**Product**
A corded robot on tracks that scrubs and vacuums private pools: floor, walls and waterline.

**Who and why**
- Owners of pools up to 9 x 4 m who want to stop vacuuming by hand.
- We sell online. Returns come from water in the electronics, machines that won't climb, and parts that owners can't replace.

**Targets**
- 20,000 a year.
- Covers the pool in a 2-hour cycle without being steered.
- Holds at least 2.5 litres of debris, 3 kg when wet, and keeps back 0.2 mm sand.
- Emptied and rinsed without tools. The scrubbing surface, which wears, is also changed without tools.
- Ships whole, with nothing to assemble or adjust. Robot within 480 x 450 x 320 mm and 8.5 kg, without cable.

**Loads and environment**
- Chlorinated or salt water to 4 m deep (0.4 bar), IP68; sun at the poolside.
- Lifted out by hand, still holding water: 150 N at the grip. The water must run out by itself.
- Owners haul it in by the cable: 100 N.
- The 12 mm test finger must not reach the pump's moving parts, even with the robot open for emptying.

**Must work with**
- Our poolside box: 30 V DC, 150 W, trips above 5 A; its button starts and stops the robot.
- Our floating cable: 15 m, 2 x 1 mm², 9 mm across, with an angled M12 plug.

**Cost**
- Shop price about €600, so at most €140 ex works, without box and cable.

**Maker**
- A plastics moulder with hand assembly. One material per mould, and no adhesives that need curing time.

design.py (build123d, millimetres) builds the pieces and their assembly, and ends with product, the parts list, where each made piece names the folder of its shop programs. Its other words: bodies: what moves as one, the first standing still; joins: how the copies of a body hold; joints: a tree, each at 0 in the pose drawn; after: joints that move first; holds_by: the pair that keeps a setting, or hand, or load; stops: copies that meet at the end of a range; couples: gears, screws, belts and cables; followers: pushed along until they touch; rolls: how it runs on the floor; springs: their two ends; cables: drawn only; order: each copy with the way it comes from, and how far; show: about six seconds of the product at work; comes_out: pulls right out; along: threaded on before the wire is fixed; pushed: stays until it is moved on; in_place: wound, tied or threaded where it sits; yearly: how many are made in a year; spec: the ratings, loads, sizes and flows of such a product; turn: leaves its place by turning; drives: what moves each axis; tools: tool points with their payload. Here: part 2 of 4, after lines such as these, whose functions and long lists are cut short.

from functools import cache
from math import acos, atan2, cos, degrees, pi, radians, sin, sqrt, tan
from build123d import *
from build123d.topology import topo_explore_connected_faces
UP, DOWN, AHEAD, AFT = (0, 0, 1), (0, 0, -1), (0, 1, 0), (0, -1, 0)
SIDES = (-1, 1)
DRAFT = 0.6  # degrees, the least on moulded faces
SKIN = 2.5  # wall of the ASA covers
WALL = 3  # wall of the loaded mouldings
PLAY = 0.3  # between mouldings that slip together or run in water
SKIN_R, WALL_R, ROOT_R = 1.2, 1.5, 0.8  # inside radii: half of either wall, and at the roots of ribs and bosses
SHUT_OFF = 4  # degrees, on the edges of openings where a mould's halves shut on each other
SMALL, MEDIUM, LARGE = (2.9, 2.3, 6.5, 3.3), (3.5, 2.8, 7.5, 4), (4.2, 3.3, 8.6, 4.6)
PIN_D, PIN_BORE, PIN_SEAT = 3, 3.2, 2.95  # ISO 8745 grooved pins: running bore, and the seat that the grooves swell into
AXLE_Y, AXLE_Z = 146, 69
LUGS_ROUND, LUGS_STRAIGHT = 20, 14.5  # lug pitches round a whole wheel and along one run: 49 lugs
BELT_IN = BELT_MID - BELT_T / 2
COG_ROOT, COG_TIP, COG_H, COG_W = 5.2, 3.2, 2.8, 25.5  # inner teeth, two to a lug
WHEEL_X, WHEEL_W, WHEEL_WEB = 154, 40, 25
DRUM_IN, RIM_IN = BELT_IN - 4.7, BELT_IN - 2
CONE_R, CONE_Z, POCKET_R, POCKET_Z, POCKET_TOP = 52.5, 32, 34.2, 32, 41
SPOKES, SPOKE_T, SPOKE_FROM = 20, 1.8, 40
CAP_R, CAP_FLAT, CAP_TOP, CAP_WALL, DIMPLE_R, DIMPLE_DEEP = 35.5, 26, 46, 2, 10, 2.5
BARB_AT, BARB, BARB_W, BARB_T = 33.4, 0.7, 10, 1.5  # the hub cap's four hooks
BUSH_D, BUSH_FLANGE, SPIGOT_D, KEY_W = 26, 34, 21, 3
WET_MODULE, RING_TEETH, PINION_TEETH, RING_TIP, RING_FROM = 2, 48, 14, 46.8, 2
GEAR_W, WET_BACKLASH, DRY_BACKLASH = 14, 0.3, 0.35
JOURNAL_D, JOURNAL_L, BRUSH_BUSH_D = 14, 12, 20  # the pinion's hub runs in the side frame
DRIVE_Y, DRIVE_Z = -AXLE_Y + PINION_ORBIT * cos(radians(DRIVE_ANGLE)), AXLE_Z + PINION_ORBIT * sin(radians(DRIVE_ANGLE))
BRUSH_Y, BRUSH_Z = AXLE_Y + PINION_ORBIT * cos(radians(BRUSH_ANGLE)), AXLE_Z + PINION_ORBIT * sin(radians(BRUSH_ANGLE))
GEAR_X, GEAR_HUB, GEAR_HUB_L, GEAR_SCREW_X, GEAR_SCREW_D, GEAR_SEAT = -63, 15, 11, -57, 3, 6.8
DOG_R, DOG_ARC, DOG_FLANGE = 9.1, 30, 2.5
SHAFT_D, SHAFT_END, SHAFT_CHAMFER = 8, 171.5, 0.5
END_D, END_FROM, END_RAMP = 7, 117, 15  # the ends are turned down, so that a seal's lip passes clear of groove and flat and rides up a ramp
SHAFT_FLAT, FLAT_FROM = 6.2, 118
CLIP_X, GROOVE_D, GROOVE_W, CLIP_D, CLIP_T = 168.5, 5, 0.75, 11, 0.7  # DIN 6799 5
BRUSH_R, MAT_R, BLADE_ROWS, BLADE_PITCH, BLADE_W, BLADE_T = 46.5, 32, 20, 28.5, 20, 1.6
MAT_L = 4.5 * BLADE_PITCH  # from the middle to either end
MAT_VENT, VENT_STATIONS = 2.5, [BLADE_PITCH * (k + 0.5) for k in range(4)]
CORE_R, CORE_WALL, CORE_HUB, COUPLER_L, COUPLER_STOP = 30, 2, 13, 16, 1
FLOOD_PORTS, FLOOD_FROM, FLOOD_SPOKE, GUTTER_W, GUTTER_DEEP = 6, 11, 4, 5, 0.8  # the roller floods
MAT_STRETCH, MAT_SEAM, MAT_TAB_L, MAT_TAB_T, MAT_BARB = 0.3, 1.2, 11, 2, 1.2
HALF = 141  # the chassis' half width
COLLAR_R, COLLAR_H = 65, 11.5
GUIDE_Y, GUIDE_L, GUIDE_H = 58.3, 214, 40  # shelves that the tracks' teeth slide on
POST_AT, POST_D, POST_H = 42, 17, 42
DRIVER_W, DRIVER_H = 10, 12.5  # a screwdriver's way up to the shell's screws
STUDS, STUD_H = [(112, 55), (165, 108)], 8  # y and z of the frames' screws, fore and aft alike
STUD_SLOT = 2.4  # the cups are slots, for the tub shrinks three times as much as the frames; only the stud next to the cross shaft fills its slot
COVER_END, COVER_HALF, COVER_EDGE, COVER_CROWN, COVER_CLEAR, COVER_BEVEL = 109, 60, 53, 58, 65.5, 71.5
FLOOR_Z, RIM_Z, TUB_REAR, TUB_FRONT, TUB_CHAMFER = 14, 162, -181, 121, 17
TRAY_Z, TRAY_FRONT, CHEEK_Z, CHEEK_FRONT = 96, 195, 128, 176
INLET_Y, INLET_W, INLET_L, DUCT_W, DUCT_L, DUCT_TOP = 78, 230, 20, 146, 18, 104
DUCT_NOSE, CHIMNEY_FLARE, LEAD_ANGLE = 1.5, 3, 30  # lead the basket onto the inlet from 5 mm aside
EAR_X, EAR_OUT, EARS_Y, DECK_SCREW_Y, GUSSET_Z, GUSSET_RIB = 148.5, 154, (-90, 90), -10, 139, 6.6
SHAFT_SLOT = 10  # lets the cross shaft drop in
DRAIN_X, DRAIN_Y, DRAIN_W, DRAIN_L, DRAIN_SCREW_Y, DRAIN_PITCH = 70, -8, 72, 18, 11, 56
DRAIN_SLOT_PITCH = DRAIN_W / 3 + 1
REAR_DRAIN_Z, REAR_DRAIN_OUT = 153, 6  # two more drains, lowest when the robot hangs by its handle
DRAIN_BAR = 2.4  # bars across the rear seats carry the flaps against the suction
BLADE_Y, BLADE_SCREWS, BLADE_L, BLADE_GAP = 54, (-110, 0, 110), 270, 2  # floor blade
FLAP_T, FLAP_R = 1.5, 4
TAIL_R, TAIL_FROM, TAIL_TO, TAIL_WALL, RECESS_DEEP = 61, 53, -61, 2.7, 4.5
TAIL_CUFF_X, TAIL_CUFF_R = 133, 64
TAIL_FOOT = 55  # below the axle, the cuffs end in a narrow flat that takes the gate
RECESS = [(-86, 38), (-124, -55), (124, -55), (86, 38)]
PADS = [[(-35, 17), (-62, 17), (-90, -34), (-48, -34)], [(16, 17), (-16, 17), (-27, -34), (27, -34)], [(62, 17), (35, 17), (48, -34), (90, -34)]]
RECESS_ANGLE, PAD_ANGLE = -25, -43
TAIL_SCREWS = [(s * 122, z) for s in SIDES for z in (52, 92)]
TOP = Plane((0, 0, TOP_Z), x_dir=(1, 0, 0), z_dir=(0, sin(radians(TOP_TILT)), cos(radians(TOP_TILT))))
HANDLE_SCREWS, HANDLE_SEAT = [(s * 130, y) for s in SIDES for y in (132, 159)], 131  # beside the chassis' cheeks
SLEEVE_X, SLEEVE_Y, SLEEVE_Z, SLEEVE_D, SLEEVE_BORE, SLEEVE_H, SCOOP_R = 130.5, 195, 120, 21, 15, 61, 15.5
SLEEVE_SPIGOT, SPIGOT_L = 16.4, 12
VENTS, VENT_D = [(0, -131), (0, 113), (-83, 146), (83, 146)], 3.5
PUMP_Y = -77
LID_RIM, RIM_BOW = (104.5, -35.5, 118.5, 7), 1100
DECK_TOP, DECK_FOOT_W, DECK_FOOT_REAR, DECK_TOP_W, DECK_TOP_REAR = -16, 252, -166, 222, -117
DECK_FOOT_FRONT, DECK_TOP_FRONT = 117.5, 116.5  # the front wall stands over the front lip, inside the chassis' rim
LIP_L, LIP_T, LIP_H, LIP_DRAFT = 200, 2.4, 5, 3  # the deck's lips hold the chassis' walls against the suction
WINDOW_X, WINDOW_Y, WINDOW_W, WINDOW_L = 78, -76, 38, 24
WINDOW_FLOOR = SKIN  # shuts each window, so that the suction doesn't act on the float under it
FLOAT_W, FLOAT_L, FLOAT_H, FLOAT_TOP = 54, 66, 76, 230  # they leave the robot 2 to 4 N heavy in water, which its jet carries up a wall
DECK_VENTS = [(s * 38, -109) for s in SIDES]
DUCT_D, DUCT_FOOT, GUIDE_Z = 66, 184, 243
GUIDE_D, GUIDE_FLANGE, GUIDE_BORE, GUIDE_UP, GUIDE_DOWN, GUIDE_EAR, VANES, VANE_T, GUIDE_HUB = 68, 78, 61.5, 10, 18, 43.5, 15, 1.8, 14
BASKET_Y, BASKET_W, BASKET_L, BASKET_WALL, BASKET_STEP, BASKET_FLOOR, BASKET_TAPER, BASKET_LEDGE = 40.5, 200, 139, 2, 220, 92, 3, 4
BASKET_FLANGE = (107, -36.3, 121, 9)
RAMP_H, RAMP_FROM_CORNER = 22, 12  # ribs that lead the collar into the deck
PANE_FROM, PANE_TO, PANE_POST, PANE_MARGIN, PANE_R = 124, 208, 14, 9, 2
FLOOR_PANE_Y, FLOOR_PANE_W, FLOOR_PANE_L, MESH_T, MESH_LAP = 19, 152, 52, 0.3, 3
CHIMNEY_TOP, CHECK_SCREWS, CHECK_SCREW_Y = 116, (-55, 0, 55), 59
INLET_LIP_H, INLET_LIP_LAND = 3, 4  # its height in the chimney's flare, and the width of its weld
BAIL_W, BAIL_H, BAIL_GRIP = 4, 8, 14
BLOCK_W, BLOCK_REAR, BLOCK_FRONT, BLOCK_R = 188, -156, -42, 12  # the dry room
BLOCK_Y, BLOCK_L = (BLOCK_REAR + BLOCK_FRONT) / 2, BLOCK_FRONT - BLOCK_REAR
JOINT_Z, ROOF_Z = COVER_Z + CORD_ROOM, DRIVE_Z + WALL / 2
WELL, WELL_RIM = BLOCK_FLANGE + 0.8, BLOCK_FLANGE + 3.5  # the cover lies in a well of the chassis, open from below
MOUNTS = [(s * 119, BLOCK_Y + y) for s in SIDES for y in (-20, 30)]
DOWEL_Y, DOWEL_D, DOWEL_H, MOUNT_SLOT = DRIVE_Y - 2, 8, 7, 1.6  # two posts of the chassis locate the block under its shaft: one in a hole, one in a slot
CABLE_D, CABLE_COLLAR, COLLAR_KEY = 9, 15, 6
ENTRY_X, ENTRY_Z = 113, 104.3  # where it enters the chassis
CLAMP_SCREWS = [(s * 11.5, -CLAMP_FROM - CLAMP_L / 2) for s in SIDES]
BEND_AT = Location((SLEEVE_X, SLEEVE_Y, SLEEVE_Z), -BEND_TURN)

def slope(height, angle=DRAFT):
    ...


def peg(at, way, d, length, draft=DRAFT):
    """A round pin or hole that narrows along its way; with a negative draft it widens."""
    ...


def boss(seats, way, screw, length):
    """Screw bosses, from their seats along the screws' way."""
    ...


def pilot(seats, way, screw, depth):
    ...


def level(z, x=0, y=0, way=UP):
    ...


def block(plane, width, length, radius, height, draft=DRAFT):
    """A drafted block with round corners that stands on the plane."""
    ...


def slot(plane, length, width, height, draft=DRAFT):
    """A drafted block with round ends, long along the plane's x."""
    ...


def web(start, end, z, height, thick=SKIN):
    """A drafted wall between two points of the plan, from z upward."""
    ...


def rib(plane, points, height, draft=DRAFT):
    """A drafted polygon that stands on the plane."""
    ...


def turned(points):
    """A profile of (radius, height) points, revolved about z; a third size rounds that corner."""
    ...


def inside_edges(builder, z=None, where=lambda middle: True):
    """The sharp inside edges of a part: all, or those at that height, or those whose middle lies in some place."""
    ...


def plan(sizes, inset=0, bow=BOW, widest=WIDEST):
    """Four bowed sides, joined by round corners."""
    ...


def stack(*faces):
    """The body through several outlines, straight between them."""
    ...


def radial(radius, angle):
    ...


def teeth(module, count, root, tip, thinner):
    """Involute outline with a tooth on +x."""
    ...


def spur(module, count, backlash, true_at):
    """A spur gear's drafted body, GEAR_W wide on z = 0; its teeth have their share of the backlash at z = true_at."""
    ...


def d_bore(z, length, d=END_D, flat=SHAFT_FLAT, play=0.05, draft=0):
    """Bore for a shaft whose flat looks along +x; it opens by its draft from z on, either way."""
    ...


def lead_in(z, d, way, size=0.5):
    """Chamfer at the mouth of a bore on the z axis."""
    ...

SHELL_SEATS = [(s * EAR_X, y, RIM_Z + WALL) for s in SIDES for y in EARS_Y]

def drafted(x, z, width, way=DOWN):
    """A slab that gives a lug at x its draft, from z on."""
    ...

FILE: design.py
def make_wheel():
    bore, rim, web = BUSH_D / 2 + PLAY / 2, BELT_IN, WHEEL_WEB
    ring_root = WET_MODULE * (RING_TEETH / 2 + 1.25)
    with BuildPart() as ring:  # ring gear
        add(turned([(POCKET_R + 6, RING_FROM), (ring_root + 1.5, RING_FROM), (ring_root + 1.5, CONE_Z - 1.5), (POCKET_R + 6, POCKET_TOP - 3.5)]))
        add(stack(*[Pos(0, 0, z) * teeth(WET_MODULE, RING_TEETH, RING_TIP - slope(z - GEAR_W), ring_root - slope(z - GEAR_W), -WET_BACKLASH / 2 + 2.2 * slope(z - GEAR_W * 0.75)) for z in (0, WHEEL_W)]), mode=Mode.SUBTRACT)
    with BuildPart() as wheel:
        add(turned([
            (DRUM_IN, 0), (rim - 0.9, 0), (rim - slope(web - 0.6), 0.6), (rim, web), (rim - slope(WHEEL_W - web), WHEEL_W), (RIM_IN + 0.1, WHEEL_W), (RIM_IN - 0.1, web + 2),  # drum
            (CONE_R + 0.2, web + 2), (CONE_R, CONE_Z), (CAP_R + 0.5, POCKET_TOP),  # cone
            (POCKET_R + 0.3, POCKET_TOP), (POCKET_R, POCKET_Z),  # pocket for the hub cap
            (bore + SKIN_R, POCKET_Z), (bore, POCKET_Z - SKIN_R), (bore - slope(POCKET_Z), 0), (bore + 2.2, 0), (bore + 2.6, POCKET_Z - SKIN),  # hub
            (POCKET_R + 2.2, POCKET_Z - SKIN), (POCKET_R + 2.4, POCKET_TOP - 3.3), (ring_root + 0.2, CONE_Z - 2), (ring_root + 0.6, RING_FROM),
            (ring_root + 2.5, RING_FROM), (ring_root + 2.8, web - 0.5), (DRUM_IN - 0.3, web - 0.5)]))
        add(ring.part)
        with PolarLocations(BARB_AT - 1.1, 4):  # slots for the hub cap's hooks
            add(block(level(POCKET_Z - SKIN), 2.4, BARB_W + 1, 0, SKIN, -1), mode=Mode.SUBTRACT)
        with PolarLocations(0, 2 * LUGS_ROUND):  # gaps for the track's teeth
            add(rib(level(web, way=DOWN), [(rim - COG_H - 0.2, -COG_TIP / 2 - 0.3), (rim + 1, -COG_ROOT / 2 - 0.6), (rim + 1, COG_ROOT / 2 + 0.6), (rim - COG_H - 0.2, COG_TIP / 2 + 0.3)], web + 1, -DRAFT), mode=Mode.SUBTRACT)
        with BuildPart(mode=Mode.PRIVATE) as spoke:
            add(block(level(web + 1, (SPOKE_FROM + RIM_IN + 1) / 2), RIM_IN + 1 - SPOKE_FROM, SPOKE_T, 0, WHEEL_W - web - 1.5, 1))
            add(turned([(0, 0), (CONE_R - 1, 0), (CONE_R - 1, CONE_Z - 0.5), (CAP_R, POCKET_TOP - 1), (0, POCKET_TOP - 1)]), mode=Mode.SUBTRACT)
        with PolarLocations(0, SPOKES):
            add(spoke.part)
    return wheel.part


def make_hub_cap():
    lip, catch = POCKET_TOP, POCKET_Z - SKIN - 0.05
    with BuildPart() as hook:  # a gentle ramp in, a steep one out
        with BuildSketch(Plane.XZ):
            Polygon((BARB_AT, lip + 0.5), (BARB_AT, catch), (BARB_AT + BARB, catch - 0.4), (BARB_AT + BARB, catch - 0.8), (BARB_AT - 0.3, catch - 3.2), (BARB_AT - 1.1, catch - 3.2),
                    (BARB_AT - BARB_T, lip + 0.5), align=None)
        extrude(amount=BARB_W, both=True)
        add(block(level(lip + 0.5, way=DOWN), 3 * CAP_R, BARB_W, 0, 20, 1), mode=Mode.INTERSECT)
    with BuildPart() as cap:
        with BuildSketch(Plane.XZ) as section:
            with BuildLine():
                TangentArc((0, CAP_TOP - DIMPLE_DEEP), (DIMPLE_R, CAP_TOP), tangent=(1, 0))
                Polyline((DIMPLE_R, CAP_TOP), (CAP_FLAT, CAP_TOP), (CAP_R, lip + 1.1), (CAP_R, lip), (BARB_AT - BARB_T - 0.2, lip), (CAP_FLAT - 0.5, CAP_TOP - CAP_WALL), (DIMPLE_R + 0.6, CAP_TOP - CAP_WALL))
                TangentArc((0, CAP_TOP - DIMPLE_DEEP - CAP_WALL), (DIMPLE_R + 0.6, CAP_TOP - CAP_WALL), tangent=(1, 0))
                Line((0, CAP_TOP - DIMPLE_DEEP), (0, CAP_TOP - DIMPLE_DEEP - CAP_WALL))
            make_face()
            fillet(section.vertices().sort_by_distance((CAP_FLAT, CAP_TOP))[0], 5)
        revolve(axis=Axis.Z)
        with PolarLocations(0, 4):
            add(hook.part)
    return cap.part


def make_wheel_bush():
    """Keyed on the frame's spigot; its flange keeps the wheel on."""
    r, bore, end = BUSH_D / 2, SPIGOT_D / 2 + 0.1, POCKET_Z + PLAY
    with BuildPart() as bush:
        add(turned([(bore, 0.7), (bore + 0.7, 0), (r - 0.8, 0), (r - slope(end), 0.5), (r, end, SKIN_R), (BUSH_FLANGE / 2, end), (BUSH_FLANGE / 2, end + SKIN), (LARGE[3] / 2, end + SKIN), (LARGE[3] / 2, end),
                    (bore - slope(end), end, SKIN_R)]))
        for s in SIDES:
            add(block(level(end, s * (SPIGOT_D / 2 - 1.5), way=DOWN), 4, KEY_W - 0.2, 0, 1.5, 3))
    return bush.part


def journal(top=0):
    """The hub that runs in the side frame, up to that height."""
    return turned([(0, top), (JOURNAL_D / 2 + slope(top), top), (JOURNAL_D / 2 - slope(JOURNAL_L), 0.5 - JOURNAL_L), (JOURNAL_D / 2 - 0.6, -JOURNAL_L), (0, -JOURNAL_L)])


def hub_bore():
    return [d_bore(0, GEAR_W, draft=DRAFT), d_bore(0, -JOURNAL_L, draft=DRAFT), lead_in(-JOURNAL_L, END_D, UP)]


def make_pinion():
    with BuildPart() as pinion:
        add(spur(WET_MODULE, PINION_TEETH, WET_BACKLASH, GEAR_W / 4))
        add(turned([(6.4, WALL), (8.8, WALL), (9, GEAR_W + 1), (6.2, GEAR_W + 1)]), mode=Mode.SUBTRACT)  # cored
        add(journal())
        add(hub_bore(), mode=Mode.SUBTRACT)
    return pinion.part


def dog_tooth(inner, outer, middle):
    """A sector of DOG_ARC about that angle."""
    return [tuple(radial(r, radians(middle + s * DOG_ARC / 2)))[:2] for r, s in ((inner, -1), (outer, -1), (outer, 0), (outer, 1), (inner, 1))]


def make_drive_dog():
    """Keyed on the cross shaft. It carries the loose pinion, and its one tooth takes that along."""
    under = GEAR_W - DOG_FLANGE
    with BuildPart() as dog:
        add([journal(under), peg((0, 0, under), UP, 2 * DOG_R + 0.2, DOG_FLANGE)])
        add(rib(level(under, way=DOWN), dog_tooth(JOURNAL_D / 2 - 1, DOG_R, 0), under - WALL - PLAY))
        add(hub_bore(), mode=Mode.SUBTRACT)
    return dog.part


def make_loose_pinion():
    bore, room = JOURNAL_D / 2 + PLAY / 2, DOG_R + 0.2
    with BuildPart() as pinion:
        add(spur(WET_MODULE, PINION_TEETH, WET_BACKLASH, GEAR_W / 4))
        add(turned([(0, 0), (bore, 0), (bore, WALL - 0.5), (bore + 0.5, WALL), (room - 0.05, WALL), (room + 0.07, GEAR_W - 0.4), (room + 0.4, GEAR_W), (0, GEAR_W)]), mode=Mode.SUBTRACT)
        add(rib(level(WALL - 0.5), dog_tooth(bore + 0.4, room + 1, -DOG_ARC), GEAR_W - DOG_FLANGE - WALL + 0.5 - PLAY))
    return pinion.part


def make_brush_bush():
    """Journal for the brush's left end, which isn't driven."""
    with BuildPart() as bush:
        add([journal(), peg((0, 0, 0), UP, BRUSH_BUSH_D, SKIN), peg((0, 0, SKIN), UP, END_D + 2 * SKIN + 0.5, GEAR_W - SKIN)])
        add(hub_bore(), mode=Mode.SUBTRACT)
    return bush.part


RAMP_FROM = END_FROM - (SHAFT_D - END_D) / 2 / tan(radians(END_RAMP))


def make_shaft():
    r, groove = END_D / 2, GROOVE_D / 2
    half = [(SHAFT_D / 2, RAMP_FROM), (r, END_FROM), (r, CLIP_X), (groove, CLIP_X), (groove, CLIP_X + GROOVE_W), (r, CLIP_X + GROOVE_W), (r, SHAFT_END - SHAFT_CHAMFER), (r - SHAFT_CHAMFER, SHAFT_END), (0, SHAFT_END)]
    with BuildPart() as shaft:
        add(turned([(x, -z) for x, z in half[::-1]] + half))
        with Locations(*[(SHAFT_FLAT, 0, s * (FLAT_FROM + SHAFT_END) / 2) for s in SIDES]):
            Box(END_D, END_D, SHAFT_END - FLAT_FROM, mode=Mode.SUBTRACT)
        with Locations((0, 0, GEAR_SCREW_X)):  # tapped for the gear's screw
            Cylinder(GEAR_SCREW_D / 2, 2 * SHAFT_D, rotation=(0, 90, 0), mode=Mode.SUBTRACT)
    return shaft.part


def core_bore(z):
    """The radius inside a brush core, so far from the middle."""
    return CORE_R - CORE_WALL - slope(z - COUPLER_STOP)


def flood_ports(z, radius):
    """Openings in a wall across the roller. They reach out to that radius, so that no air stays behind them."""
    with BuildPart() as ports:
        with BuildSketch(level(z)):
            Circle(radius)
            Circle(FLOOD_FROM, mode=Mode.SUBTRACT)
            with PolarLocations(radius / 2, FLOOD_PORTS):
                Rectangle(radius + 2, FLOOD_SPOKE, mode=Mode.SUBTRACT)
        extrude(amount=SKIN, both=True)
    return ports.part


def make_brush_core():
    """One half, from the middle of the brush outward. Gutters lead from the mat's vents to two rows of slits; one row takes the mat's tabs."""
    end, hub = MAT_L + PLAY, CORE_HUB / 2
    gutters = [point for z in VENT_STATIONS for point in ((CORE_R, z - GUTTER_W / 2), (CORE_R - GUTTER_DEEP, z - 1), (CORE_R - GUTTER_DEEP, z + 1), (CORE_R, z + GUTTER_W / 2))]
    with BuildPart() as core:
        add(turned([(core_bore(COUPLER_STOP), COUPLER_STOP), (CORE_R, COUPLER_STOP), *gutters, (CORE_R, end), (MAT_R, end), (MAT_R, end + 2), (hub + 0.2, end + 2), (hub, HALF - PLAY), (0, HALF - PLAY),
                    (0, FLAT_FROM), (hub - 0.4, FLAT_FROM), (hub - 0.2, end - 0.5), (core_bore(end - 0.5), end - 0.5)]))
        add([d_bore(FLAT_FROM, HALF), lead_in(FLAT_FROM, END_D, UP), flood_ports(end + 1, core_bore(end) - 0.2)], mode=Mode.SUBTRACT)
        for s in SIDES:
            add([block(Plane((s * (CORE_R - 5), 0, z), x_dir=UP, z_dir=(s, 0, 0)), MAT_TAB_L + PLAY, MAT_SEAM + 2 * MAT_TAB_T, 0, 6, -1) for z in VENT_STATIONS], mode=Mode.SUBTRACT)
    return core.part


def make_brush_coupler():
    """Carries both cores' open ends on the shaft."""
    r, h, bore = CORE_R - CORE_WALL - 0.1, COUPLER_L / 2, SHAFT_D / 2 + 0.1
    half = [(bore, 0), (bore + 0.15, h), (bore + 2.2, h), (bore + 2.4, 1.2), (r - 2.4, 1.2), (r - 2.2, h), (r - 0.7, h), (r - slope(h), h - 0.6), (r, COUPLER_STOP), (CORE_R - 0.1, COUPLER_STOP), (CORE_R, 0)]
    with BuildPart() as coupler:
        add(turned(half + [(x, -z) for x, z in half[-2:0:-1]]))
        add(flood_ports(0, r - 2.6), mode=Mode.SUBTRACT)
    return coupler.part


def mat_blades():
    """Angle from the seam and both ends of each blade, in staggered rows."""
    # the seam takes the place of one row, so that a thumb can press its tabs home
    middles = lambda row: [BLADE_PITCH * (k - 4 - row % 2 / 2) for k in range(9 + row % 2)]
    return [(360 * row / BLADE_ROWS, max(z - BLADE_W / 2, -MAT_L), min(z + BLADE_W / 2, MAT_L)) for row in range(1, BLADE_ROWS) for z in middles(row)]


def mat_vents():
    """Angle and place of each vent: four in every second gap between the rows."""
    return [(720 * (gap + 0.75) / BLADE_ROWS, z * (-1) ** (gap + k)) for gap in range(BLADE_ROWS // 2) for k, z in enumerate(VENT_STATIONS)]


def make_brush_mat():
    """Wrapped round the cores, and stretched a little; barbed tabs along both edges go through the cores' slits. It comes off without tools."""
    blade = [(MAT_R - 1, -BLADE_T / 2 - 0.2), (BRUSH_R, -BLADE_T / 2 + 0.2), (BRUSH_R, BLADE_T / 2 - 0.2), (MAT_R - 1, BLADE_T / 2 + 0.2)]
    edge, back = MAT_SEAM / 2, MAT_SEAM / 2 + MAT_TAB_T
    with BuildPart() as mat:
        add(Pos(0, 0, -MAT_L) * ring(2 * (CORE_R - MAT_STRETCH), 2 * MAT_R, 2 * MAT_L))
        with Locations((MAT_R, 0)):
            Box(MAT_R, MAT_SEAM, 2 * MAT_L, mode=Mode.SUBTRACT)
        add([Rot(0, 0, angle) * rib(level(low), blade, high - low, 0) for angle, low, high in mat_blades()])
        for z in VENT_STATIONS:
            r = core_bore(z + MAT_TAB_L / 2) - 0.2
            tab = [(MAT_R - 1, edge), (MAT_R - 1, back), (r + 0.4, back), (r - 0.8, back + MAT_BARB), (r - 4, edge + 1), (r - 4, edge)]
            add([rib(level(k * z - s * MAT_TAB_L / 2, way=(0, 0, s)), tab, MAT_TAB_L, 0) for s in SIDES for k in SIDES])
        add([Rot(0, 0, angle) * peg((CORE_R - 1, 0, z), (1, 0, 0), MAT_VENT, 4, 0) for angle, z in mat_vents()], mode=Mode.SUBTRACT)
    return mat.part


# ---------------------------------------------------------------- sides and rear cover

FRAME_STUDS = [(s * y, z - AXLE_Z) for s in SIDES for y, z in STUDS]
FRAME_BEARINGS = [(s * abs(y), z - AXLE_Z) for s in SIDES for y, z in ((DRIVE_Y, DRIVE_Z), (BRUSH_Y, BRUSH_Z))]
SPIGOT_FROM = WHEEL_X - HALF - PLAY
SPIGOT_END = WHEEL_X - HALF + POCKET_Z + PLAY


def driver_gates(grow=0):
    """Gaps in the side frame's shelves."""
    return [block(level(0, x, s * GUIDE_Y), DRIVER_W + 2 * grow, 11, 0, DRIVER_H + grow, SHUT_OFF) for x in EARS_Y for s in SIDES]


def make_side_frame():
    """The same fore and aft, so that one moulding serves both sides."""
    axles = [(s * AXLE_Y, 0) for s in SIDES]
    with BuildPart() as frame:
        with BuildSketch():
            Rectangle(2 * AXLE_Y, 2 * GUIDE_Y + 1)
        extrude(amount=WALL)
        for s in SIDES:
            add(block(level(WALL, y=s * (GUIDE_Y - 1.5)), GUIDE_L, 3.2, 1, GUIDE_H - WALL))
        fillet(inside_edges(frame, WALL).filter_by(Axis.X).filter_by_position(Axis.Y, 2 - GUIDE_Y, GUIDE_Y - 2), WALL_R)
        with Locations(*axles):
            add(turned([(0, 0), (COLLAR_R - 1, 0), (COLLAR_R, 1), (COLLAR_R - 0.15, COLLAR_H), (COLLAR_R - 2.6, COLLAR_H), (COLLAR_R - 2.8, WALL, WALL_R), (0, WALL)]))
            add(turned([(0, WALL), (BUSH_D / 2 + 2.8, WALL), (BUSH_D / 2 + 2.6, SPIGOT_FROM), (SPIGOT_D / 2, SPIGOT_FROM, SKIN_R), (SPIGOT_D / 2 - slope(POCKET_Z), SPIGOT_END - SKIN_R),
                        (SPIGOT_D / 2 - slope(POCKET_Z) - SKIN_R, SPIGOT_END), (0, SPIGOT_END)]))
            add(turned([(0, 0), (BUSH_D / 2, 0), (BUSH_D / 2 - 0.2, SPIGOT_FROM - WALL, WALL_R), (SPIGOT_D / 2 - 2.6, SPIGOT_FROM - WALL, WALL_R), (SPIGOT_D / 2 - 3, SPIGOT_END - 3.5, SKIN_R),
                        (LARGE[2] / 2, SPIGOT_END - 3.5, SKIN_R), (LARGE[2] / 2 - 0.2, SPIGOT_END - 16), (0, SPIGOT_END - 16)]), mode=Mode.SUBTRACT)
            add(pilot([(0, 0, SPIGOT_END)], DOWN, LARGE, 14.2), mode=Mode.SUBTRACT)
            add([block(level(SPIGOT_END - 1.7, s * (SPIGOT_D / 2 - 1.2)), 5.2, KEY_W, 0, 2, -3) for s in SIDES], mode=Mode.SUBTRACT)  # keyways for the bush
        add(driver_gates(), mode=Mode.SUBTRACT)  # the shell's screws are reached from below, between frame and track
        add(block(level(WALL), 2 * EARS_Y[1] + DRIVER_W, 2 * GUIDE_Y - 20, 0, COLLAR_H, -1), mode=Mode.SUBTRACT)
        with Locations(*FRAME_BEARINGS):  # plain bearings for the pinions
            add(peg((0, 0, WALL), UP, JOURNAL_D + 6, WHEEL_X - HALF - WALL))
            add([peg((0, 0, WHEEL_X - HALF), DOWN, JOURNAL_D + PLAY, WHEEL_X - HALF), lead_in(WHEEL_X - HALF, JOURNAL_D + PLAY, DOWN)], mode=Mode.SUBTRACT)
        with Locations(*FRAME_STUDS):  # cups over the chassis' studs
            add(slot(level(WALL), LARGE[2] + 5.4 + STUD_SLOT, LARGE[2] + 5.4, STUD_H + SKIN - WALL))
            add([slot(level(0), LARGE[2] + grow + STUD_SLOT, LARGE[2] + grow, height, draft) for grow, height, draft in ((0.4, STUD_H, DRAFT), (1.4, 1, 45))], mode=Mode.SUBTRACT)
            add(slot(level(STUD_H), LARGE[3] + STUD_SLOT, LARGE[3], SKIN, 0), mode=Mode.SUBTRACT)
        with Locations((-POST_AT, 0), (POST_AT, 0)):  # hollow posts for the side cover
            add(peg((0, 0, WALL), UP, POST_D, POST_H - WALL, 1))
            add([peg((0, 0, 0), UP, POST_D - 5, POST_H - SKIN, 1), peg((0, 0, POST_H - SKIN), UP, MEDIUM[3], SKIN, 0)], mode=Mode.SUBTRACT)
        fillet(inside_edges(frame, WALL).filter_by(GeomType.CIRCLE).filter_by(lambda e: e.radius < COLLAR_R / 2), SKIN_R)
        fillet(inside_edges(frame, POST_H - SKIN), SKIN_R)
    return frame.part


def cover_body(inset=0):
    half, foot = COVER_HALF - inset, GUIDE_H - inset
    with BuildPart() as body:
        with BuildSketch(Plane.YZ):
            with BuildLine():
                Polyline((-half + PLAY, COVER_EDGE - inset), (-half, foot), (half, foot), (half - PLAY, COVER_EDGE - inset))
                ThreePointArc((half - PLAY, COVER_EDGE - inset), (0, COVER_CROWN - inset), (-half + PLAY, COVER_EDGE - inset))
            make_face()
        extrude(amount=COVER_END, both=True)
        add(block(level(foot - 1), 2 * (COVER_END - inset), 200, 0, 30, 1), mode=Mode.INTERSECT)
        with Locations((-AXLE_Y, 0), (AXLE_Y, 0)):
            add(turned([(0, foot - 1), (COVER_CLEAR + inset - 0.2, foot - 1), (COVER_CLEAR + inset, GUIDE_H + 8 - inset / 4), (COVER_BEVEL + inset, COVER_CROWN + 1 - inset / 4), (0, COVER_CROWN + 1)]), mode=Mode.SUBTRACT)
    return body.part

def make_side_cover():
    seats = [(s * POST_AT, 0, POST_H) for s in SIDES]
    with BuildPart() as cover:
        add(cover_body())
        add(cover_body(SKIN), mode=Mode.SUBTRACT)
        add(boss(seats, UP, MEDIUM, COVER_CROWN - POST_H - 1.5))
        fillet(inside_edges(cover).filter_by_position(Axis.Z, COVER_EDGE - SKIN - 0.1, COVER_CROWN), SKIN_R)
        add(pilot(seats, UP, MEDIUM, COVER_CROWN - POST_H - 2), mode=Mode.SUBTRACT)
    return cover.part


def dent(points, angle, radius, lean, grow):
    """An outline laid on the rear cover at that angle, and drawn inward with leaning sides."""
    outward = Vector(0, -cos(radians(angle)), sin(radians(angle)))
    with BuildPart() as part:
        for depth in (-2, 20):
            with BuildSketch(Plane(outward * (TAIL_R - depth), x_dir=(1, 0, 0), z_dir=outward)) as outline:
                Polygon(*points, align=None)
                offset(amount=grow - slope(depth, lean), kind=Kind.INTERSECTION)
                fillet(outline.vertices(), max(radius + grow - slope(depth, lean), 1))
        loft(ruled=True)
    return part.part


def tail_body(inset=0):
    """The round tail as a solid, so far under its surface: cuffs at the ends, and a recess with three pads."""
    lying, r, cuff, end = Rot(0, 90, 0), TAIL_R - inset, TAIL_CUFF_X + inset / 2, HALF + 1 + inset
    roll = lambda radius: peg((-end, 0, 0), (1, 0, 0), 2 * radius, 2 * end, 0)
    half = [(r, cuff - 1), (TAIL_CUFF_R - inset, cuff + 1), (TAIL_CUFF_R - inset, end), (0, end)]
    with BuildPart() as recess:
        add(dent(RECESS, RECESS_ANGLE, 30, 48, 0.7 * inset))
        add(roll(r - RECESS_DEEP), mode=Mode.SUBTRACT)
        for pad in PADS:
            add(dent(pad, PAD_ANGLE, 5, -25, -inset - 1.5) & roll(r - 0.8), mode=Mode.SUBTRACT)
    with BuildPart() as body:
        add(lying * turned([(x, -z) for x, z in half[::-1]] + half))
        add(recess.part, mode=Mode.SUBTRACT)
    return body.part


def tail_sector():
    rays = [(-100 * cos(radians(a)), 100 * sin(radians(a))) for a in (TAIL_FROM, 0, TAIL_TO)]
    with BuildPart() as sector:
        with BuildSketch(Plane.YZ):
            Polygon((0, 0), *rays, align=None)
        extrude(amount=HALF, both=True)
        add(block(Plane((0, -25, 0), x_dir=(1, 0, 0), z_dir=AFT), 2 * HALF - 0.2, 200, 0, 50), mode=Mode.INTERSECT)
        split(bisect_by=Plane.XY.offset(-TAIL_FOOT))
    return sector.part


def make_rear_cover():
    seats = [(x, TUB_REAR + AXLE_Y, z - AXLE_Z) for x, z in TAIL_SCREWS]
    with BuildPart() as bosses:
        add(boss(seats, AFT, MEDIUM, 30))
        add(tail_body(TAIL_WALL / 2), mode=Mode.INTERSECT)
    with BuildPart() as cover:
        add(tail_body())
        add(tail_body(TAIL_WALL), mode=Mode.SUBTRACT)
        add(tail_sector(), mode=Mode.INTERSECT)
        add(bosses.part)
        for x, y, z in seats:
            add(pilot([(x, y, z)], AFT, MEDIUM, sqrt((TAIL_R - TAIL_WALL) ** 2 - z**2) + y - 0.3), mode=Mode.SUBTRACT)
    return cover.part


# ---------------------------------------------------------------- chassis, deck and basket

DRAIN_SCREWS = [(s * DRAIN_X + k * DRAIN_PITCH / 2, DRAIN_SCREW_Y) for s in SIDES for k in SIDES]
FLOOR_DRAINS = [Pos(s * DRAIN_X, DRAIN_SCREW_Y, FLOOR_Z - FLAP_T) for s in SIDES]  # where the flaps lie
REAR_DRAINS = [Location(Plane((s * DRAIN_X, TUB_REAR - REAR_DRAIN_OUT, REAR_DRAIN_Z), x_dir=(1, 0, 0), z_dir=AFT)) for s in SIDES]
REAR_DRAIN_SCREWS = [(x, TUB_REAR - REAR_DRAIN_OUT, REAR_DRAIN_Z) for x, _ in DRAIN_SCREWS]
CLAMP_SEATS = [tuple((BEND_AT * Pos(x, y, PLAY - WALL)).position) for x, y in CLAMP_SCREWS]  # they squeeze the sleeve's lugs by a tenth
DOWELS = [(s * MOUNTS[-1][0], DOWEL_Y) for s in SIDES]


def inlet_body(grow=0):
    """The inlet narrows from the floor's slot to the basket."""
    with BuildPart() as duct:
        for z, w, l in ((FLOOR_Z, INLET_W, INLET_L + 2), (BASKET_FLOOR - 4, DUCT_W, DUCT_L + 0.3), (DUCT_TOP, DUCT_W - 0.4, DUCT_L - 0.1)):
            with BuildSketch(level(z, y=INLET_Y)):
                RectangleRounded(w + 2 * grow, l + 2 * grow, 3 + grow)
        loft(ruled=True)
    return duct.part


def tub_room(grow=0):
    """The inside of the chassis."""
    half, rear, front, floor = HALF - 2.4 + grow, TUB_REAR + 2.4 - grow, TUB_FRONT - 3.1 + grow, FLOOR_Z + WALL - grow
    with BuildPart() as room:
        add(block(level(RIM_Z, y=(rear + front) / 2, way=DOWN), 2 * half, front - rear, 2.5, RIM_Z - floor, 0.55))
        with BuildSketch(Plane.YZ):
            Polygon((rear, floor), (rear + TUB_CHAMFER, floor), (rear, floor + TUB_CHAMFER), align=None)
        extrude(amount=HALF, both=True, mode=Mode.SUBTRACT)
    return room.part


def well(grow=0):
    return block_ring(WELL + grow, JOINT_Z, JOINT_Z - FLOOR_Z, -1, DOWN)


def drain_slots(z, way):
    """Three openings under a flap whose screws stand on y = 0."""
    with BuildPart() as slots:
        with GridLocations(DRAIN_SLOT_PITCH, 0, 3, 1):
            add(block(level(z, y=DRAIN_Y - DRAIN_SCREW_Y, way=way), DRAIN_W / 3 - 2, DRAIN_L, 3, WALL + 1, 2))
    return slots.part


def make_chassis():
    tray, floor = TRAY_Z + WALL, FLOOR_Z + WALL
    with BuildPart() as chassis:
        with BuildSketch(Plane.YZ):
            Polygon((TUB_REAR, RIM_Z), (TUB_REAR, FLOOR_Z + TUB_CHAMFER + 1), (TUB_REAR + TUB_CHAMFER + 1, FLOOR_Z), (TUB_FRONT - 3.5, FLOOR_Z), (TUB_FRONT - 1.2, FLOOR_Z + 2.3),
                    (TUB_FRONT - 0.3, tray - 1), (TUB_FRONT - 1, RIM_Z), align=None)
        extrude(amount=HALF, both=True)
        with BuildSketch(level(TRAY_Z)) as hood:  # tray over the brush
            Polygon((-HALF, TUB_FRONT - 2), (HALF, TUB_FRONT - 2), (HALF, TRAY_FRONT), (-HALF + 34, TRAY_FRONT), (-HALF, CHEEK_FRONT + 1), align=None)
        extrude(amount=WALL)
        for s in SIDES:  # cheeks, and the ears for deck and shell
            side = Plane((s * HALF, 0, 0), x_dir=(0, s, 0), z_dir=(s, 0, 0))
            with BuildSketch(Plane.XZ.offset(-(TUB_FRONT - 2))):
                Polygon((s * HALF, tray), (s * HALF, CHEEK_Z), (s * (HALF - 2.4), CHEEK_Z), (s * (HALF - 2.8), tray), align=None)
            extrude(amount=TUB_FRONT - 2 - CHEEK_FRONT)
            for y in EARS_Y:
                outer = [(s * y - 19, GUSSET_Z), (s * y + 19, GUSSET_Z), (s * y + 8.5, RIM_Z + 1), (s * y - 8.5, RIM_Z + 1)]
                rooms = [[(-GUSSET_RIB + 1, GUSSET_Z - 1), (GUSSET_RIB - 1, GUSSET_Z - 1), (GUSSET_RIB - 1, RIM_Z - WALL - 0.15), (-GUSSET_RIB + 1, RIM_Z - WALL - 0.15)],
                         *[[(k * (GUSSET_RIB + 1), GUSSET_Z - 1), (k * 16.6, GUSSET_Z - 1), (k * 9.4, RIM_Z - 8), (k * (GUSSET_RIB + 1), RIM_Z - 8)][::k] for k in SIDES]]
                add(rib(side, outer, EAR_OUT - HALF) - [rib(side, [(s * y + u, z) for u, z in room], EAR_OUT - HALF, -DRAFT) for room in rooms])
            add(block(side.shift_origin((s * HALF, DECK_SCREW_Y, (GUSSET_Z + RIM_Z + 1) / 2)), MEDIUM[2], RIM_Z + 1 - GUSSET_Z, 1, 8))
            for y, z in [(k * y, z) for k in SIDES for y, z in STUDS]:  # studs that locate and take the side frames
                add(boss([(s * (HALF + STUD_H), y, z)], (-s, 0, 0), LARGE, STUD_H + 1))
            add(slot(Plane((s * (HALF + STUD_H), -STUDS[0][0], STUDS[0][1]), x_dir=AHEAD, z_dir=(-s, 0, 0)), LARGE[2] + STUD_SLOT + 0.1, LARGE[2] + 0.1, STUD_H + 1, -DRAFT))
        split(bisect_by=level(RIM_Z), keep=Keep.BOTTOM)
        add(tub_room(), mode=Mode.SUBTRACT)
        add(well(SKIN) & tub_room(1))  # through it the motor cover comes off, with board and traction motor
        add(well(), mode=Mode.SUBTRACT)
        add(inlet_body(SKIN))
        nose = level(DUCT_TOP - DUCT_NOSE / tan(radians(LEAD_ANGLE)), y=INLET_Y)
        add(block(nose, DUCT_W + 10, DUCT_L + 10, 0, 4) - block(nose, DUCT_W + 2 * SKIN - 0.2, DUCT_L + 2 * SKIN + 0.1, 3 + SKIN + 0.05, 4, LEAD_ANGLE), mode=Mode.SUBTRACT)
        add(inlet_body(), mode=Mode.SUBTRACT)
        add(peg((SLEEVE_X, SLEEVE_Y, TRAY_Z), UP, SLEEVE_D, SLEEVE_Z - TRAY_Z))  # socket of the cable sleeve, open to the rear
        add([web(tuple((BEND_AT * Pos(s * 8.5, -4)).position)[:2], seat[:2], tray - 1, SLEEVE_Z - WALL - tray) for s, seat in zip(SIDES, CLAMP_SEATS)])
        add(peg((SLEEVE_X, SLEEVE_Y, SLEEVE_Z), DOWN, SLEEVE_SPIGOT + 0.3, SLEEVE_Z - tray), mode=Mode.SUBTRACT)
        add([BEND_AT * block(level(0, y=-9, way=DOWN), CABLE_D + 4, 14, 0, SLEEVE_Z - tray), BEND_AT * block(level(0, y=-9, way=DOWN), 30, 10, 0, WALL + PLAY)], mode=Mode.SUBTRACT)
        for x, y in HANDLE_SCREWS:  # webs tie the handle's bosses to the cheeks and to the front wall
            add([web((x, y), (x / abs(x) * (HALF - 1.5), y), tray - 1, CHEEK_Z - tray), web((x, y), (x, TUB_FRONT - 2), tray - 1, CHEEK_Z - tray)])
        add([web(CLAMP_SEATS[1][:2], end, tray - 1, SLEEVE_Z - WALL - tray) for end in (HANDLE_SCREWS[-1], (HALF - 1.5, CLAMP_SEATS[1][1]))])
        for seats, screw, foot in (([(x, y, JOINT_Z) for x, y in MOUNTS], LARGE, floor), ([(x, y, HANDLE_SEAT) for x, y in HANDLE_SCREWS], LARGE, tray),
                                   (CLAMP_SEATS, MEDIUM, tray)):
            add(boss(seats, DOWN, screw, seats[0][2] - foot + 1))
            add(pilot(seats, DOWN, screw, seats[0][2] - foot + 0.5), mode=Mode.SUBTRACT)
        with Locations(*[(x, y, JOINT_Z) for x, y in DOWELS]):
            r, drop = DOWEL_D / 2, JOINT_Z - FLOOR_Z
            add(turned([(0, 1 - drop), (r + slope(drop), 1 - drop), (r - slope(WALL), WALL), (r - 1.2, DOWEL_H), (0, DOWEL_H)]))
            add(peg((0, 0, -drop), UP, DOWEL_D - 2 * SKIN + 1, drop + DOWEL_H - SKIN), mode=Mode.SUBTRACT)
        under = DRAIN_SCREWS + [(x, BLADE_Y) for x in BLADE_SCREWS]
        add(boss([(x, y, floor + 9) for x, y in under], DOWN, SMALL, 10))
        add(pilot([(x, y, FLOOR_Z) for x, y in under], UP, SMALL, 10), mode=Mode.SUBTRACT)
        add([place * drain_slots(FLAP_T, UP) for place in FLOOR_DRAINS], mode=Mode.SUBTRACT)
        with Locations(*REAR_DRAINS):  # raised seats for the rear flaps
            seat = level(0, y=DRAIN_Y - DRAIN_SCREW_Y, way=DOWN)
            add(block(seat, DRAIN_W + 7, DRAIN_L + 6.5, 5, REAR_DRAIN_OUT + 1, -2) - block(seat, DRAIN_W + 3.5, DRAIN_L + 3, 3.5, REAR_DRAIN_OUT + 1, 2))
            add([block(level(0, s * DRAIN_SLOT_PITCH / 2, DRAIN_Y - DRAIN_SCREW_Y, DOWN), DRAIN_BAR, DRAIN_L + 5, 0, REAR_DRAIN_OUT + 1, -2) for s in SIDES])
            add(drain_slots(0.5 - REAR_DRAIN_OUT, DOWN), mode=Mode.SUBTRACT)
        add(boss(REAR_DRAIN_SCREWS, AHEAD, SMALL, REAR_DRAIN_OUT + 1))
        add(pilot(REAR_DRAIN_SCREWS, AHEAD, SMALL, REAR_DRAIN_OUT + WALL), mode=Mode.SUBTRACT)
        for s in SIDES:
            add(block(level(RIM_Z, s * HALF, DRIVE_Y, DOWN), 12, SHAFT_SLOT + slope(140), 0, RIM_Z - DRIVE_Z + SHAFT_SLOT / 2), mode=Mode.SUBTRACT)
            add(pilot([(s * (HALF + STUD_H), k * y, z) for k in SIDES for y, z in STUDS], (-s, 0, 0), LARGE, STUD_H + 3.7), mode=Mode.SUBTRACT)
            add(pilot([(s * (HALF + 4), DECK_SCREW_Y, RIM_Z)], DOWN, MEDIUM, RIM_Z - GUSSET_Z - 2), mode=Mode.SUBTRACT)
            add(peg((s * HALF, 0, AXLE_Z), (-s, 0, 0), 8, 0.5, 30), mode=Mode.SUBTRACT)  # clears the side frame's gate mark
        add([peg((x, y, RIM_Z), DOWN, LARGE[3], WALL + 1, 0) for x, y, _ in SHELL_SEATS], mode=Mode.SUBTRACT)
        add([peg((x, TUB_REAR, z), AHEAD, MEDIUM[3] + 0.2, 4) for x, z in TAIL_SCREWS], mode=Mode.SUBTRACT)
        with BuildSketch(Plane.XZ.offset(-TUB_FRONT)):  # the cable drops into a slot
            half, lean = CABLE_D / 2 + PLAY, slope(RIM_Z - ENTRY_Z)
            with Locations((ENTRY_X, ENTRY_Z)):
                Circle(half)
                Polygon((-half, 0), (half, 0), (half + lean, RIM_Z - ENTRY_Z), (-half - lean, RIM_Z - ENTRY_Z), align=None)
        extrude(amount=2 * WALL, mode=Mode.SUBTRACT)
    return chassis.part


def deck_body(inset=0):
    with BuildPart() as body:
        for plane, w, rear, front in ((level(RIM_Z - inset), DECK_FOOT_W, DECK_FOOT_REAR, DECK_FOOT_FRONT), (TOP.offset(DECK_TOP - inset), DECK_TOP_W, DECK_TOP_REAR, DECK_TOP_FRONT)):
            with BuildSketch(plane):
                with Locations((0, (rear + front) / 2)):
                    RectangleRounded(w - 2 * inset, front - rear - 2 * inset, 10 - inset)
        loft(ruled=True)
    return body.part


GUIDE_SEATS = [(s * GUIDE_EAR, PUMP_Y, GUIDE_Z) for s in SIDES]


def make_deck():
    """Closes the chassis into a suction room, and carries the basket, the pump's duct and the floats."""
    rear, front = TUB_REAR, TUB_FRONT - 0.5
    with BuildPart() as hanging:
        add(peg((0, PUMP_Y, GUIDE_Z), DOWN, DUCT_D + 2 * WALL + 0.6, GUIDE_Z - DUCT_FOOT))
        add([peg(seat, DOWN, SMALL[2], 11) for seat in GUIDE_SEATS])
        for s in SIDES:
            at = level(GUIDE_Z, s * WINDOW_X, WINDOW_Y, DOWN)
            add(block(at, FLOAT_W + 4, FLOAT_L + 4, 8, GUIDE_Z - FLOAT_TOP + 16) - block(at, FLOAT_W - 1, FLOAT_L - 1, 6, GUIDE_Z - FLOAT_TOP + 17, -DRAFT))  # grips a float
            add(block(at, WINDOW_W + 4, WINDOW_L + 4, 6, GUIDE_Z - FLOAT_TOP))
        split(bisect_by=TOP.offset(DECK_TOP - 1), keep=Keep.BOTTOM)
    with BuildPart() as standing:  # level seat of the flow guide
        add([peg((0, PUMP_Y, GUIDE_Z), DOWN, DUCT_D + 2 * WALL + 0.6, 8, -2), *boss(GUIDE_SEATS, DOWN, SMALL, 8)])
        split(bisect_by=TOP.offset(DECK_TOP - 1.5), keep=Keep.TOP)
    with BuildPart() as deck:
        with BuildSketch(level(RIM_Z)):
            with Locations((0, (rear + front) / 2)):
                RectangleRounded(2 * HALF, front - rear, 3)
            with Locations(*[(0, y) for y in EARS_Y]):
                RectangleRounded(2 * EAR_OUT, 17, 4)
            with Locations((0, DECK_SCREW_Y)):
                RectangleRounded(2 * HALF + 17, 12, 4)
            with Locations(*[seat[:2] for seat in SHELL_SEATS]):
                Circle(LARGE[3] / 2, mode=Mode.SUBTRACT)
            with Locations(*[(s * (HALF + 4), DECK_SCREW_Y) for s in SIDES]):
                Circle(MEDIUM[3] / 2, mode=Mode.SUBTRACT)
        extrude(amount=WALL)
        add(deck_body())
        add(deck_body(SKIN), mode=Mode.SUBTRACT)
        add(hanging.part)
        add(standing.part)
        for s in SIDES:  # lips that locate it, and tongues that close the shaft's slots
            add(block(level(RIM_Z, s * (HALF - 4), 0, DOWN), LIP_T, LIP_L, 0, LIP_H, LIP_DRAFT))
            add(block(level(RIM_Z, s * (HALF - 1.3), DRIVE_Y, DOWN), 2.2, SHAFT_SLOT + 0.8, 0, RIM_Z - CHEEK_Z))
        add(block(level(RIM_Z, 0, rear + 4, DOWN), 240, LIP_T, 0, LIP_H, LIP_DRAFT))
        add(block(level(RIM_Z, 0, DECK_FOOT_FRONT - LIP_T / 2, DOWN), LIP_L, LIP_T, 0, LIP_H, LIP_DRAFT))
        add(block(level(RIM_Z, ENTRY_X, front - 1.3, DOWN), CABLE_D + 1.2, 2.4, 0, RIM_Z - ENTRY_Z - COLLAR_KEY - PLAY))  # closes the cable's slot
        add(pilot(GUIDE_SEATS, DOWN, SMALL, 9), mode=Mode.SUBTRACT)
        add([peg((x, y, GUIDE_Z), DOWN, VENT_D, 6) for x, y in DECK_VENTS], mode=Mode.SUBTRACT)  # let the air out
        add(turned([(0, GUIDE_Z), (DUCT_D / 2 + 0.7, GUIDE_Z), (DUCT_D / 2, DUCT_FOOT + 2), (DUCT_D / 2 + 1.2, DUCT_FOOT), (0, DUCT_FOOT)]).moved(Pos(0, PUMP_Y)), mode=Mode.SUBTRACT)
        add([block(level(GUIDE_Z + 2, s * WINDOW_X, WINDOW_Y, DOWN), WINDOW_W, WINDOW_L, 4, GUIDE_Z + 2 - FLOAT_TOP - WINDOW_FLOOR) for s in SIDES], mode=Mode.SUBTRACT)
        add(block(level(BASKET_STEP + 2, y=BASKET_Y), BASKET_W + 1, BASKET_L + 1, 6.5, 25, -DRAFT), mode=Mode.SUBTRACT)
        add(TOP.location * block(level(DECK_TOP - 2, y=BASKET_Y + 0.7), BASKET_W + 1, BASKET_L + 1, 6.5, 3, -LEAD_ANGLE), mode=Mode.SUBTRACT)  # lead-in for the basket
    return deck.part


def make_float():
    with BuildPart() as foam:
        add(block(level(0, way=DOWN), FLOAT_W, FLOAT_L, 6, FLOAT_H, 1))
        fillet(foam.edges().group_by(Axis.Z)[0], 3)
    return foam.part


def make_flow_guide():
    r, bore, foot = GUIDE_D / 2, GUIDE_BORE / 2, -GUIDE_DOWN
    with BuildPart() as guide:
        add(turned([(bore + 0.35, foot), (DUCT_D / 2 - 0.5, foot), (DUCT_D / 2 + 0.05, foot + 1), (DUCT_D / 2 + 0.25, 0), (GUIDE_FLANGE / 2, 0), (GUIDE_FLANGE / 2, SKIN), (r + 0.1, SKIN), (r, GUIDE_UP), (bore + 0.1, GUIDE_UP), (bore, SKIN / 2)]))
        with BuildSketch():
            SlotCenterToCenter(2 * GUIDE_EAR, 9)
            Circle(r, mode=Mode.SUBTRACT)
            with GridLocations(2 * GUIDE_EAR, 0, 2, 1):
                Circle(SMALL[3] / 2, mode=Mode.SUBTRACT)
        extrude(amount=SKIN)
        with PolarLocations(0, VANES, 90):
            for way, height in ((UP, GUIDE_UP - SKIN / 2), (DOWN, GUIDE_DOWN + SKIN / 2 - 1)):
                add(block(level(SKIN / 2, (bore + GUIDE_HUB / 2) / 2, 0, way), bore - GUIDE_HUB / 2 + 3, VANE_T, 0, height))
        add(turned([(0, GUIDE_UP), (GUIDE_HUB / 2, GUIDE_UP), (GUIDE_HUB / 2 + 0.1, SKIN / 2), (GUIDE_HUB / 2 - 0.15, foot + 1), (0, foot + 1)]))
        with BuildSketch(level(GUIDE_UP, way=DOWN)):  # the hub is cored as a hexagon
            RegularPolygon(GUIDE_HUB / 2 - 1.6, 6)
        extrude(amount=GUIDE_UP + GUIDE_DOWN - 3, taper=DRAFT, mode=Mode.SUBTRACT)
    return guide.part


def basket_well(inset=0):
    """The basket's tapered body, under its collar."""
    return block(level(BASKET_STEP - SKIN / 2, y=BASKET_Y, way=DOWN), BASKET_W - 2 * (BASKET_LEDGE + inset), BASKET_L - 2 * (BASKET_LEDGE + inset), 6 - inset, BASKET_STEP - SKIN / 2 - BASKET_FLOOR - inset, BASKET_TAPER)


def basket_wall(turn):
    """The inner face of the basket's front (0), left (90), rear (180) or right (270) wall, at the middle of its panes; and half the panes' width there."""
    z = (PANE_FROM + PANE_TO) / 2
    less = BASKET_LEDGE + BASKET_WALL + slope(BASKET_STEP - SKIN / 2 - z, BASKET_TAPER)
    across, out = (BASKET_W / 2 - less, BASKET_L / 2 - less)[:: -1 if turn % 180 else 1]
    return Pos(0, BASKET_Y, z) * Rot(0, 0, turn) * Pos(0, out, 0) * Rot(90 - BASKET_TAPER, 0, 0), across - PANE_MARGIN


def pane_corners(turn, grow=0):
    """A wall's window, narrower at the bottom. The front and rear walls have two; this is the one to the right of the post."""
    half, h = basket_wall(turn)[1], (PANE_TO - PANE_FROM) / 2
    lean = slope(h, BASKET_TAPER)
    low, high = (lean - half, -lean - half) if turn % 180 else (PANE_POST / 2, PANE_POST / 2)
    return [(low - grow, -h - grow), (half - lean + grow, -h - grow), (half + lean + grow, h + grow), (high - grow, h + grow)]


def pane_outline(turn, grow=0):
    with BuildSketch() as pane:
        Polygon(*pane_corners(turn, grow), align=None)
        fillet(pane.vertices(), PANE_R)
    return pane.sketch


def basket_windows(turn, depth):
    with BuildPart() as windows:
        with BuildSketch(Plane.XY.offset(0.5)):
            add(pane_outline(turn))
            mirror(about=Plane.YZ)
        extrude(amount=-depth, taper=-BASKET_TAPER - 2)
    return basket_wall(turn)[0] * windows.part


BAIL_Z = BASKET_STEP + BAIL_H / 2
CHECK_SEATS = [(x, CHECK_SCREW_Y, CHIMNEY_TOP) for x in CHECK_SCREWS]


def basket_mouth(grow, z, height, draft=DRAFT):
    """The inlet's spigot, grown."""
    return block(level(z, y=INLET_Y), DUCT_W + 2 * (SKIN + grow), DUCT_L + 2 * (SKIN + grow), 3 + SKIN + grow, height, draft)


def basket_ramps():
    """Two on each wall, from the tapered body out to the collar."""
    top = BASKET_STEP - BASKET_WALL
    with BuildPart() as ramps:
        for way, out, across in ((0, BASKET_L, BASKET_W), (90, BASKET_W, BASKET_L), (180, BASKET_L, BASKET_W), (270, BASKET_W, BASKET_L)):
            wall = lambda z: out / 2 - BASKET_LEDGE - slope(BASKET_STEP - SKIN / 2 - z, BASKET_TAPER) - 0.3
            wedge = rib(Plane.YZ.offset(-across / 2), [(wall(top - RAMP_H), top - RAMP_H), (out / 2 - 0.25, top), (wall(top), top)], across, 0)
            with Locations(Location((0, BASKET_Y), way)):
                add([wedge & drafted(s * (across / 2 - RAMP_FROM_CORNER), top, BASKET_WALL + 0.2) for s in SIDES])
    return ramps.part


def make_basket():
    rim, floor = DECK_TOP + SKIN, BASKET_FLOOR + BASKET_WALL
    flare = CHIMNEY_FLARE / tan(radians(LEAD_ANGLE))
    with BuildPart() as basket:
        add(block(level(BASKET_STEP - BASKET_WALL, y=BASKET_Y), BASKET_W - 0.4, BASKET_L - 0.4, 6, 30, -DRAFT))  # collar
        split(bisect_by=TOP.offset(rim - 1), keep=Keep.BOTTOM)
        with BuildSketch(TOP.offset(DECK_TOP)):
            add(plan(BASKET_FLANGE, bow=RIM_BOW, widest=BASKET_Y))
        extrude(amount=SKIN)
        add([basket_well(), basket_ramps()])
        add(block(level(BASKET_STEP, y=BASKET_Y), BASKET_W - 0.4 - 2 * BASKET_WALL, BASKET_L - 0.4 - 2 * BASKET_WALL, 4, 30, -DRAFT), mode=Mode.SUBTRACT)
        add(basket_well(BASKET_WALL), mode=Mode.SUBTRACT)
        add(block(level(BASKET_STEP - SKIN / 2, y=BASKET_Y), BASKET_W - 2 * (BASKET_LEDGE + BASKET_WALL), BASKET_L - 2 * (BASKET_LEDGE + BASKET_WALL), 6 - BASKET_WALL, SKIN, -BASKET_TAPER), mode=Mode.SUBTRACT)
        add(basket_mouth(BASKET_WALL + 0.6, floor - 1, CHIMNEY_TOP - floor + 1))  # chimney over the inlet, with a flared mouth
        add(basket_mouth(BASKET_WALL + 0.4 + CHIMNEY_FLARE, floor - 1, flare + 0.5, LEAD_ANGLE))
        add(boss(CHECK_SEATS, DOWN, SMALL, CHIMNEY_TOP - floor + 1))
        add([block(level(CHIMNEY_TOP, x, CHECK_SCREW_Y + 3.5, DOWN), 2, 3, 0, CHIMNEY_TOP - floor + 1, -DRAFT) for x in CHECK_SCREWS])
        add([basket_mouth(0.6, BASKET_FLOOR, CHIMNEY_TOP - BASKET_FLOOR), basket_mouth(0.6 + CHIMNEY_FLARE, BASKET_FLOOR, flare + 1, LEAD_ANGLE)], mode=Mode.SUBTRACT)
        add(pilot(CHECK_SEATS, DOWN, SMALL, CHIMNEY_TOP - floor), mode=Mode.SUBTRACT)
        with BuildSketch(level(BASKET_FLOOR, y=FLOOR_PANE_Y)):
            with GridLocations((FLOOR_PANE_W + PANE_POST) / 2, 0, 2, 1):
                RectangleRounded((FLOOR_PANE_W - PANE_POST) / 2, FLOOR_PANE_L, 3)
        extrude(amount=BASKET_WALL, mode=Mode.SUBTRACT)
        add([basket_windows(turn, BASKET_WALL + 1) for turn in (0, 90, 180, 270)], mode=Mode.SUBTRACT)
        add(peg((-BASKET_W, BASKET_Y, BAIL_Z), (1, 0, 0), PIN_BORE, 2 * BASKET_W, 0), mode=Mode.SUBTRACT)
    return basket.part


def make_inlet_lip():
    """Closes the gap between inlet and basket. It leans up and inward, so that the suction presses it on.
    Moulded 0.9 mm tighter than the inlet, it is drawn without the edge that the inlet bends back."""
    edge, foot = 0.6 + CHIMNEY_FLARE, BASKET_FLOOR - FLAP_T
    with BuildPart() as lip:
        add([basket_mouth(edge + INLET_LIP_LAND, foot, FLAP_T), basket_mouth(edge + 0.8, BASKET_FLOOR - 1, INLET_LIP_H + 1, 45)])
        add([basket_mouth(edge + 0.9, foot - 1, INLET_LIP_H + FLAP_T + 1.5, 45), inlet_body(SKIN)], mode=Mode.SUBTRACT)
    return lip.part


def mesh_panel(turn):
    with BuildPart() as mesh:
        with BuildSketch():
            add(pane_outline(turn, MESH_LAP))
        extrude(amount=MESH_T)
    return mesh.part


def make_end_mesh():
    return mesh_panel(0)


def make_side_mesh():
    return mesh_panel(90)


def make_floor_mesh():
    with BuildPart() as mesh:
        with BuildSketch():
            RectangleRounded(FLOOR_PANE_W + 2 * MESH_LAP, FLOOR_PANE_L + 2 * MESH_LAP, PANE_R)
        extrude(amount=MESH_T)
    return mesh.part


def make_bail():
    """The basket's folding handle, about its pivots. Its bar is an I-beam, so that a full basket doesn't draw the legs off their pins."""
    half, reach = BASKET_W / 2 - BASKET_WALL - 0.6, BASKET_L / 2 - BASKET_WALL - 0.8
    with BuildPart() as bail:
        for way in (UP, DOWN):
            add(block(level(0, way=way), 2 * half, 2 * reach, 5, BAIL_H / 2, 1) - block(level(0, way=way), 2 * (half - BAIL_W), 2 * (reach - BAIL_GRIP), 6, BAIL_H / 2, -1))
            add(block(level(way[2] * SKIN / 2, y=reach - BAIL_GRIP / 2, way=way), 2 * (half - BAIL_W), BAIL_GRIP - 2 * SKIN, 2, BAIL_H / 2, -1), mode=Mode.SUBTRACT)
        with BuildSketch(Plane.YZ):
            with Locations((reach / 2 + 2, 0)):
                SlotCenterToCenter(reach + 4, BAIL_H)
            Circle(PIN_SEAT / 2, mode=Mode.SUBTRACT)
        extrude(amount=half + 1, both=True, mode=Mode.INTERSECT)
    return bail.part


def flap(width, rear, front, holes):
    """A rubber flap; its screws stand on y = 0."""
    with BuildPart() as part:
        with BuildSketch():
            with Locations((0, (rear + front) / 2)):
                RectangleRounded(width, front - rear, FLAP_R)
            with Locations(*[(x, 0) for x in holes]):
                Circle(SMALL[3] / 2, mode=Mode.SUBTRACT)
        extrude(amount=FLAP_T)
    return part.part


CHECK_FLAP = (DUCT_W + 10, -5, INLET_Y + DUCT_L / 2 + 5 - CHECK_SCREW_Y, CHECK_SCREWS)
DRAIN_FLAP = (DRAIN_W + 10, DRAIN_Y - DRAIN_L / 2 - 5 - DRAIN_SCREW_Y, 6, (-DRAIN_PITCH / 2, DRAIN_PITCH / 2))


def make_check_flap():
    return flap(*CHECK_FLAP)


def make_drain_flap():
    return flap(*DRAIN_FLAP)


BLADE_SECTION = [(-6, 0), (-6, -2), (5.5, -2), (6.3, BLADE_GAP - FLOOR_Z), (7.5, BLADE_GAP - FLOOR_Z), (8, 0)]


def make_floor_blade():
    """An extruded lip that confines the suction behind the inlet."""
    with BuildPart() as blade:
        with BuildSketch(Plane.YZ):
            Polygon(*BLADE_SECTION, align=None)
        extrude(amount=BLADE_L / 2, both=True)
        with Locations(*[(x, 0, -1) for x in BLADE_SCREWS]):
            Cylinder(SMALL[3] / 2, 2, mode=Mode.SUBTRACT)
    return blade.part


# ---------------------------------------------------------------- motor block


def block_ring(grow, z, height, draft=DRAFT, way=UP):
    """The outline of the dry room, grown, as a drafted block."""
    return block(level(z, y=BLOCK_Y, way=way), BLOCK_W + 2 * grow, BLOCK_L + 2 * grow, BLOCK_R + grow, height, draft)


def half_round(x0, x1, radius, edge=0):
    """A hump over the cross shaft, with that radius at its ends."""
    with BuildPart() as hump:
        add(peg((x0, DRIVE_Y, DRIVE_Z), (1, 0, 0), 2 * radius, x1 - x0, 0))
        add(block(level(DRIVE_Z - 4, (x0 + x1) / 2, DRIVE_Y), x1 - x0, 80, 0, 40, 1), mode=Mode.INTERSECT)
        if edge:
            fillet(hump.edges().filter_by(GeomType.LINE, reverse=True), edge)
    return hump.part
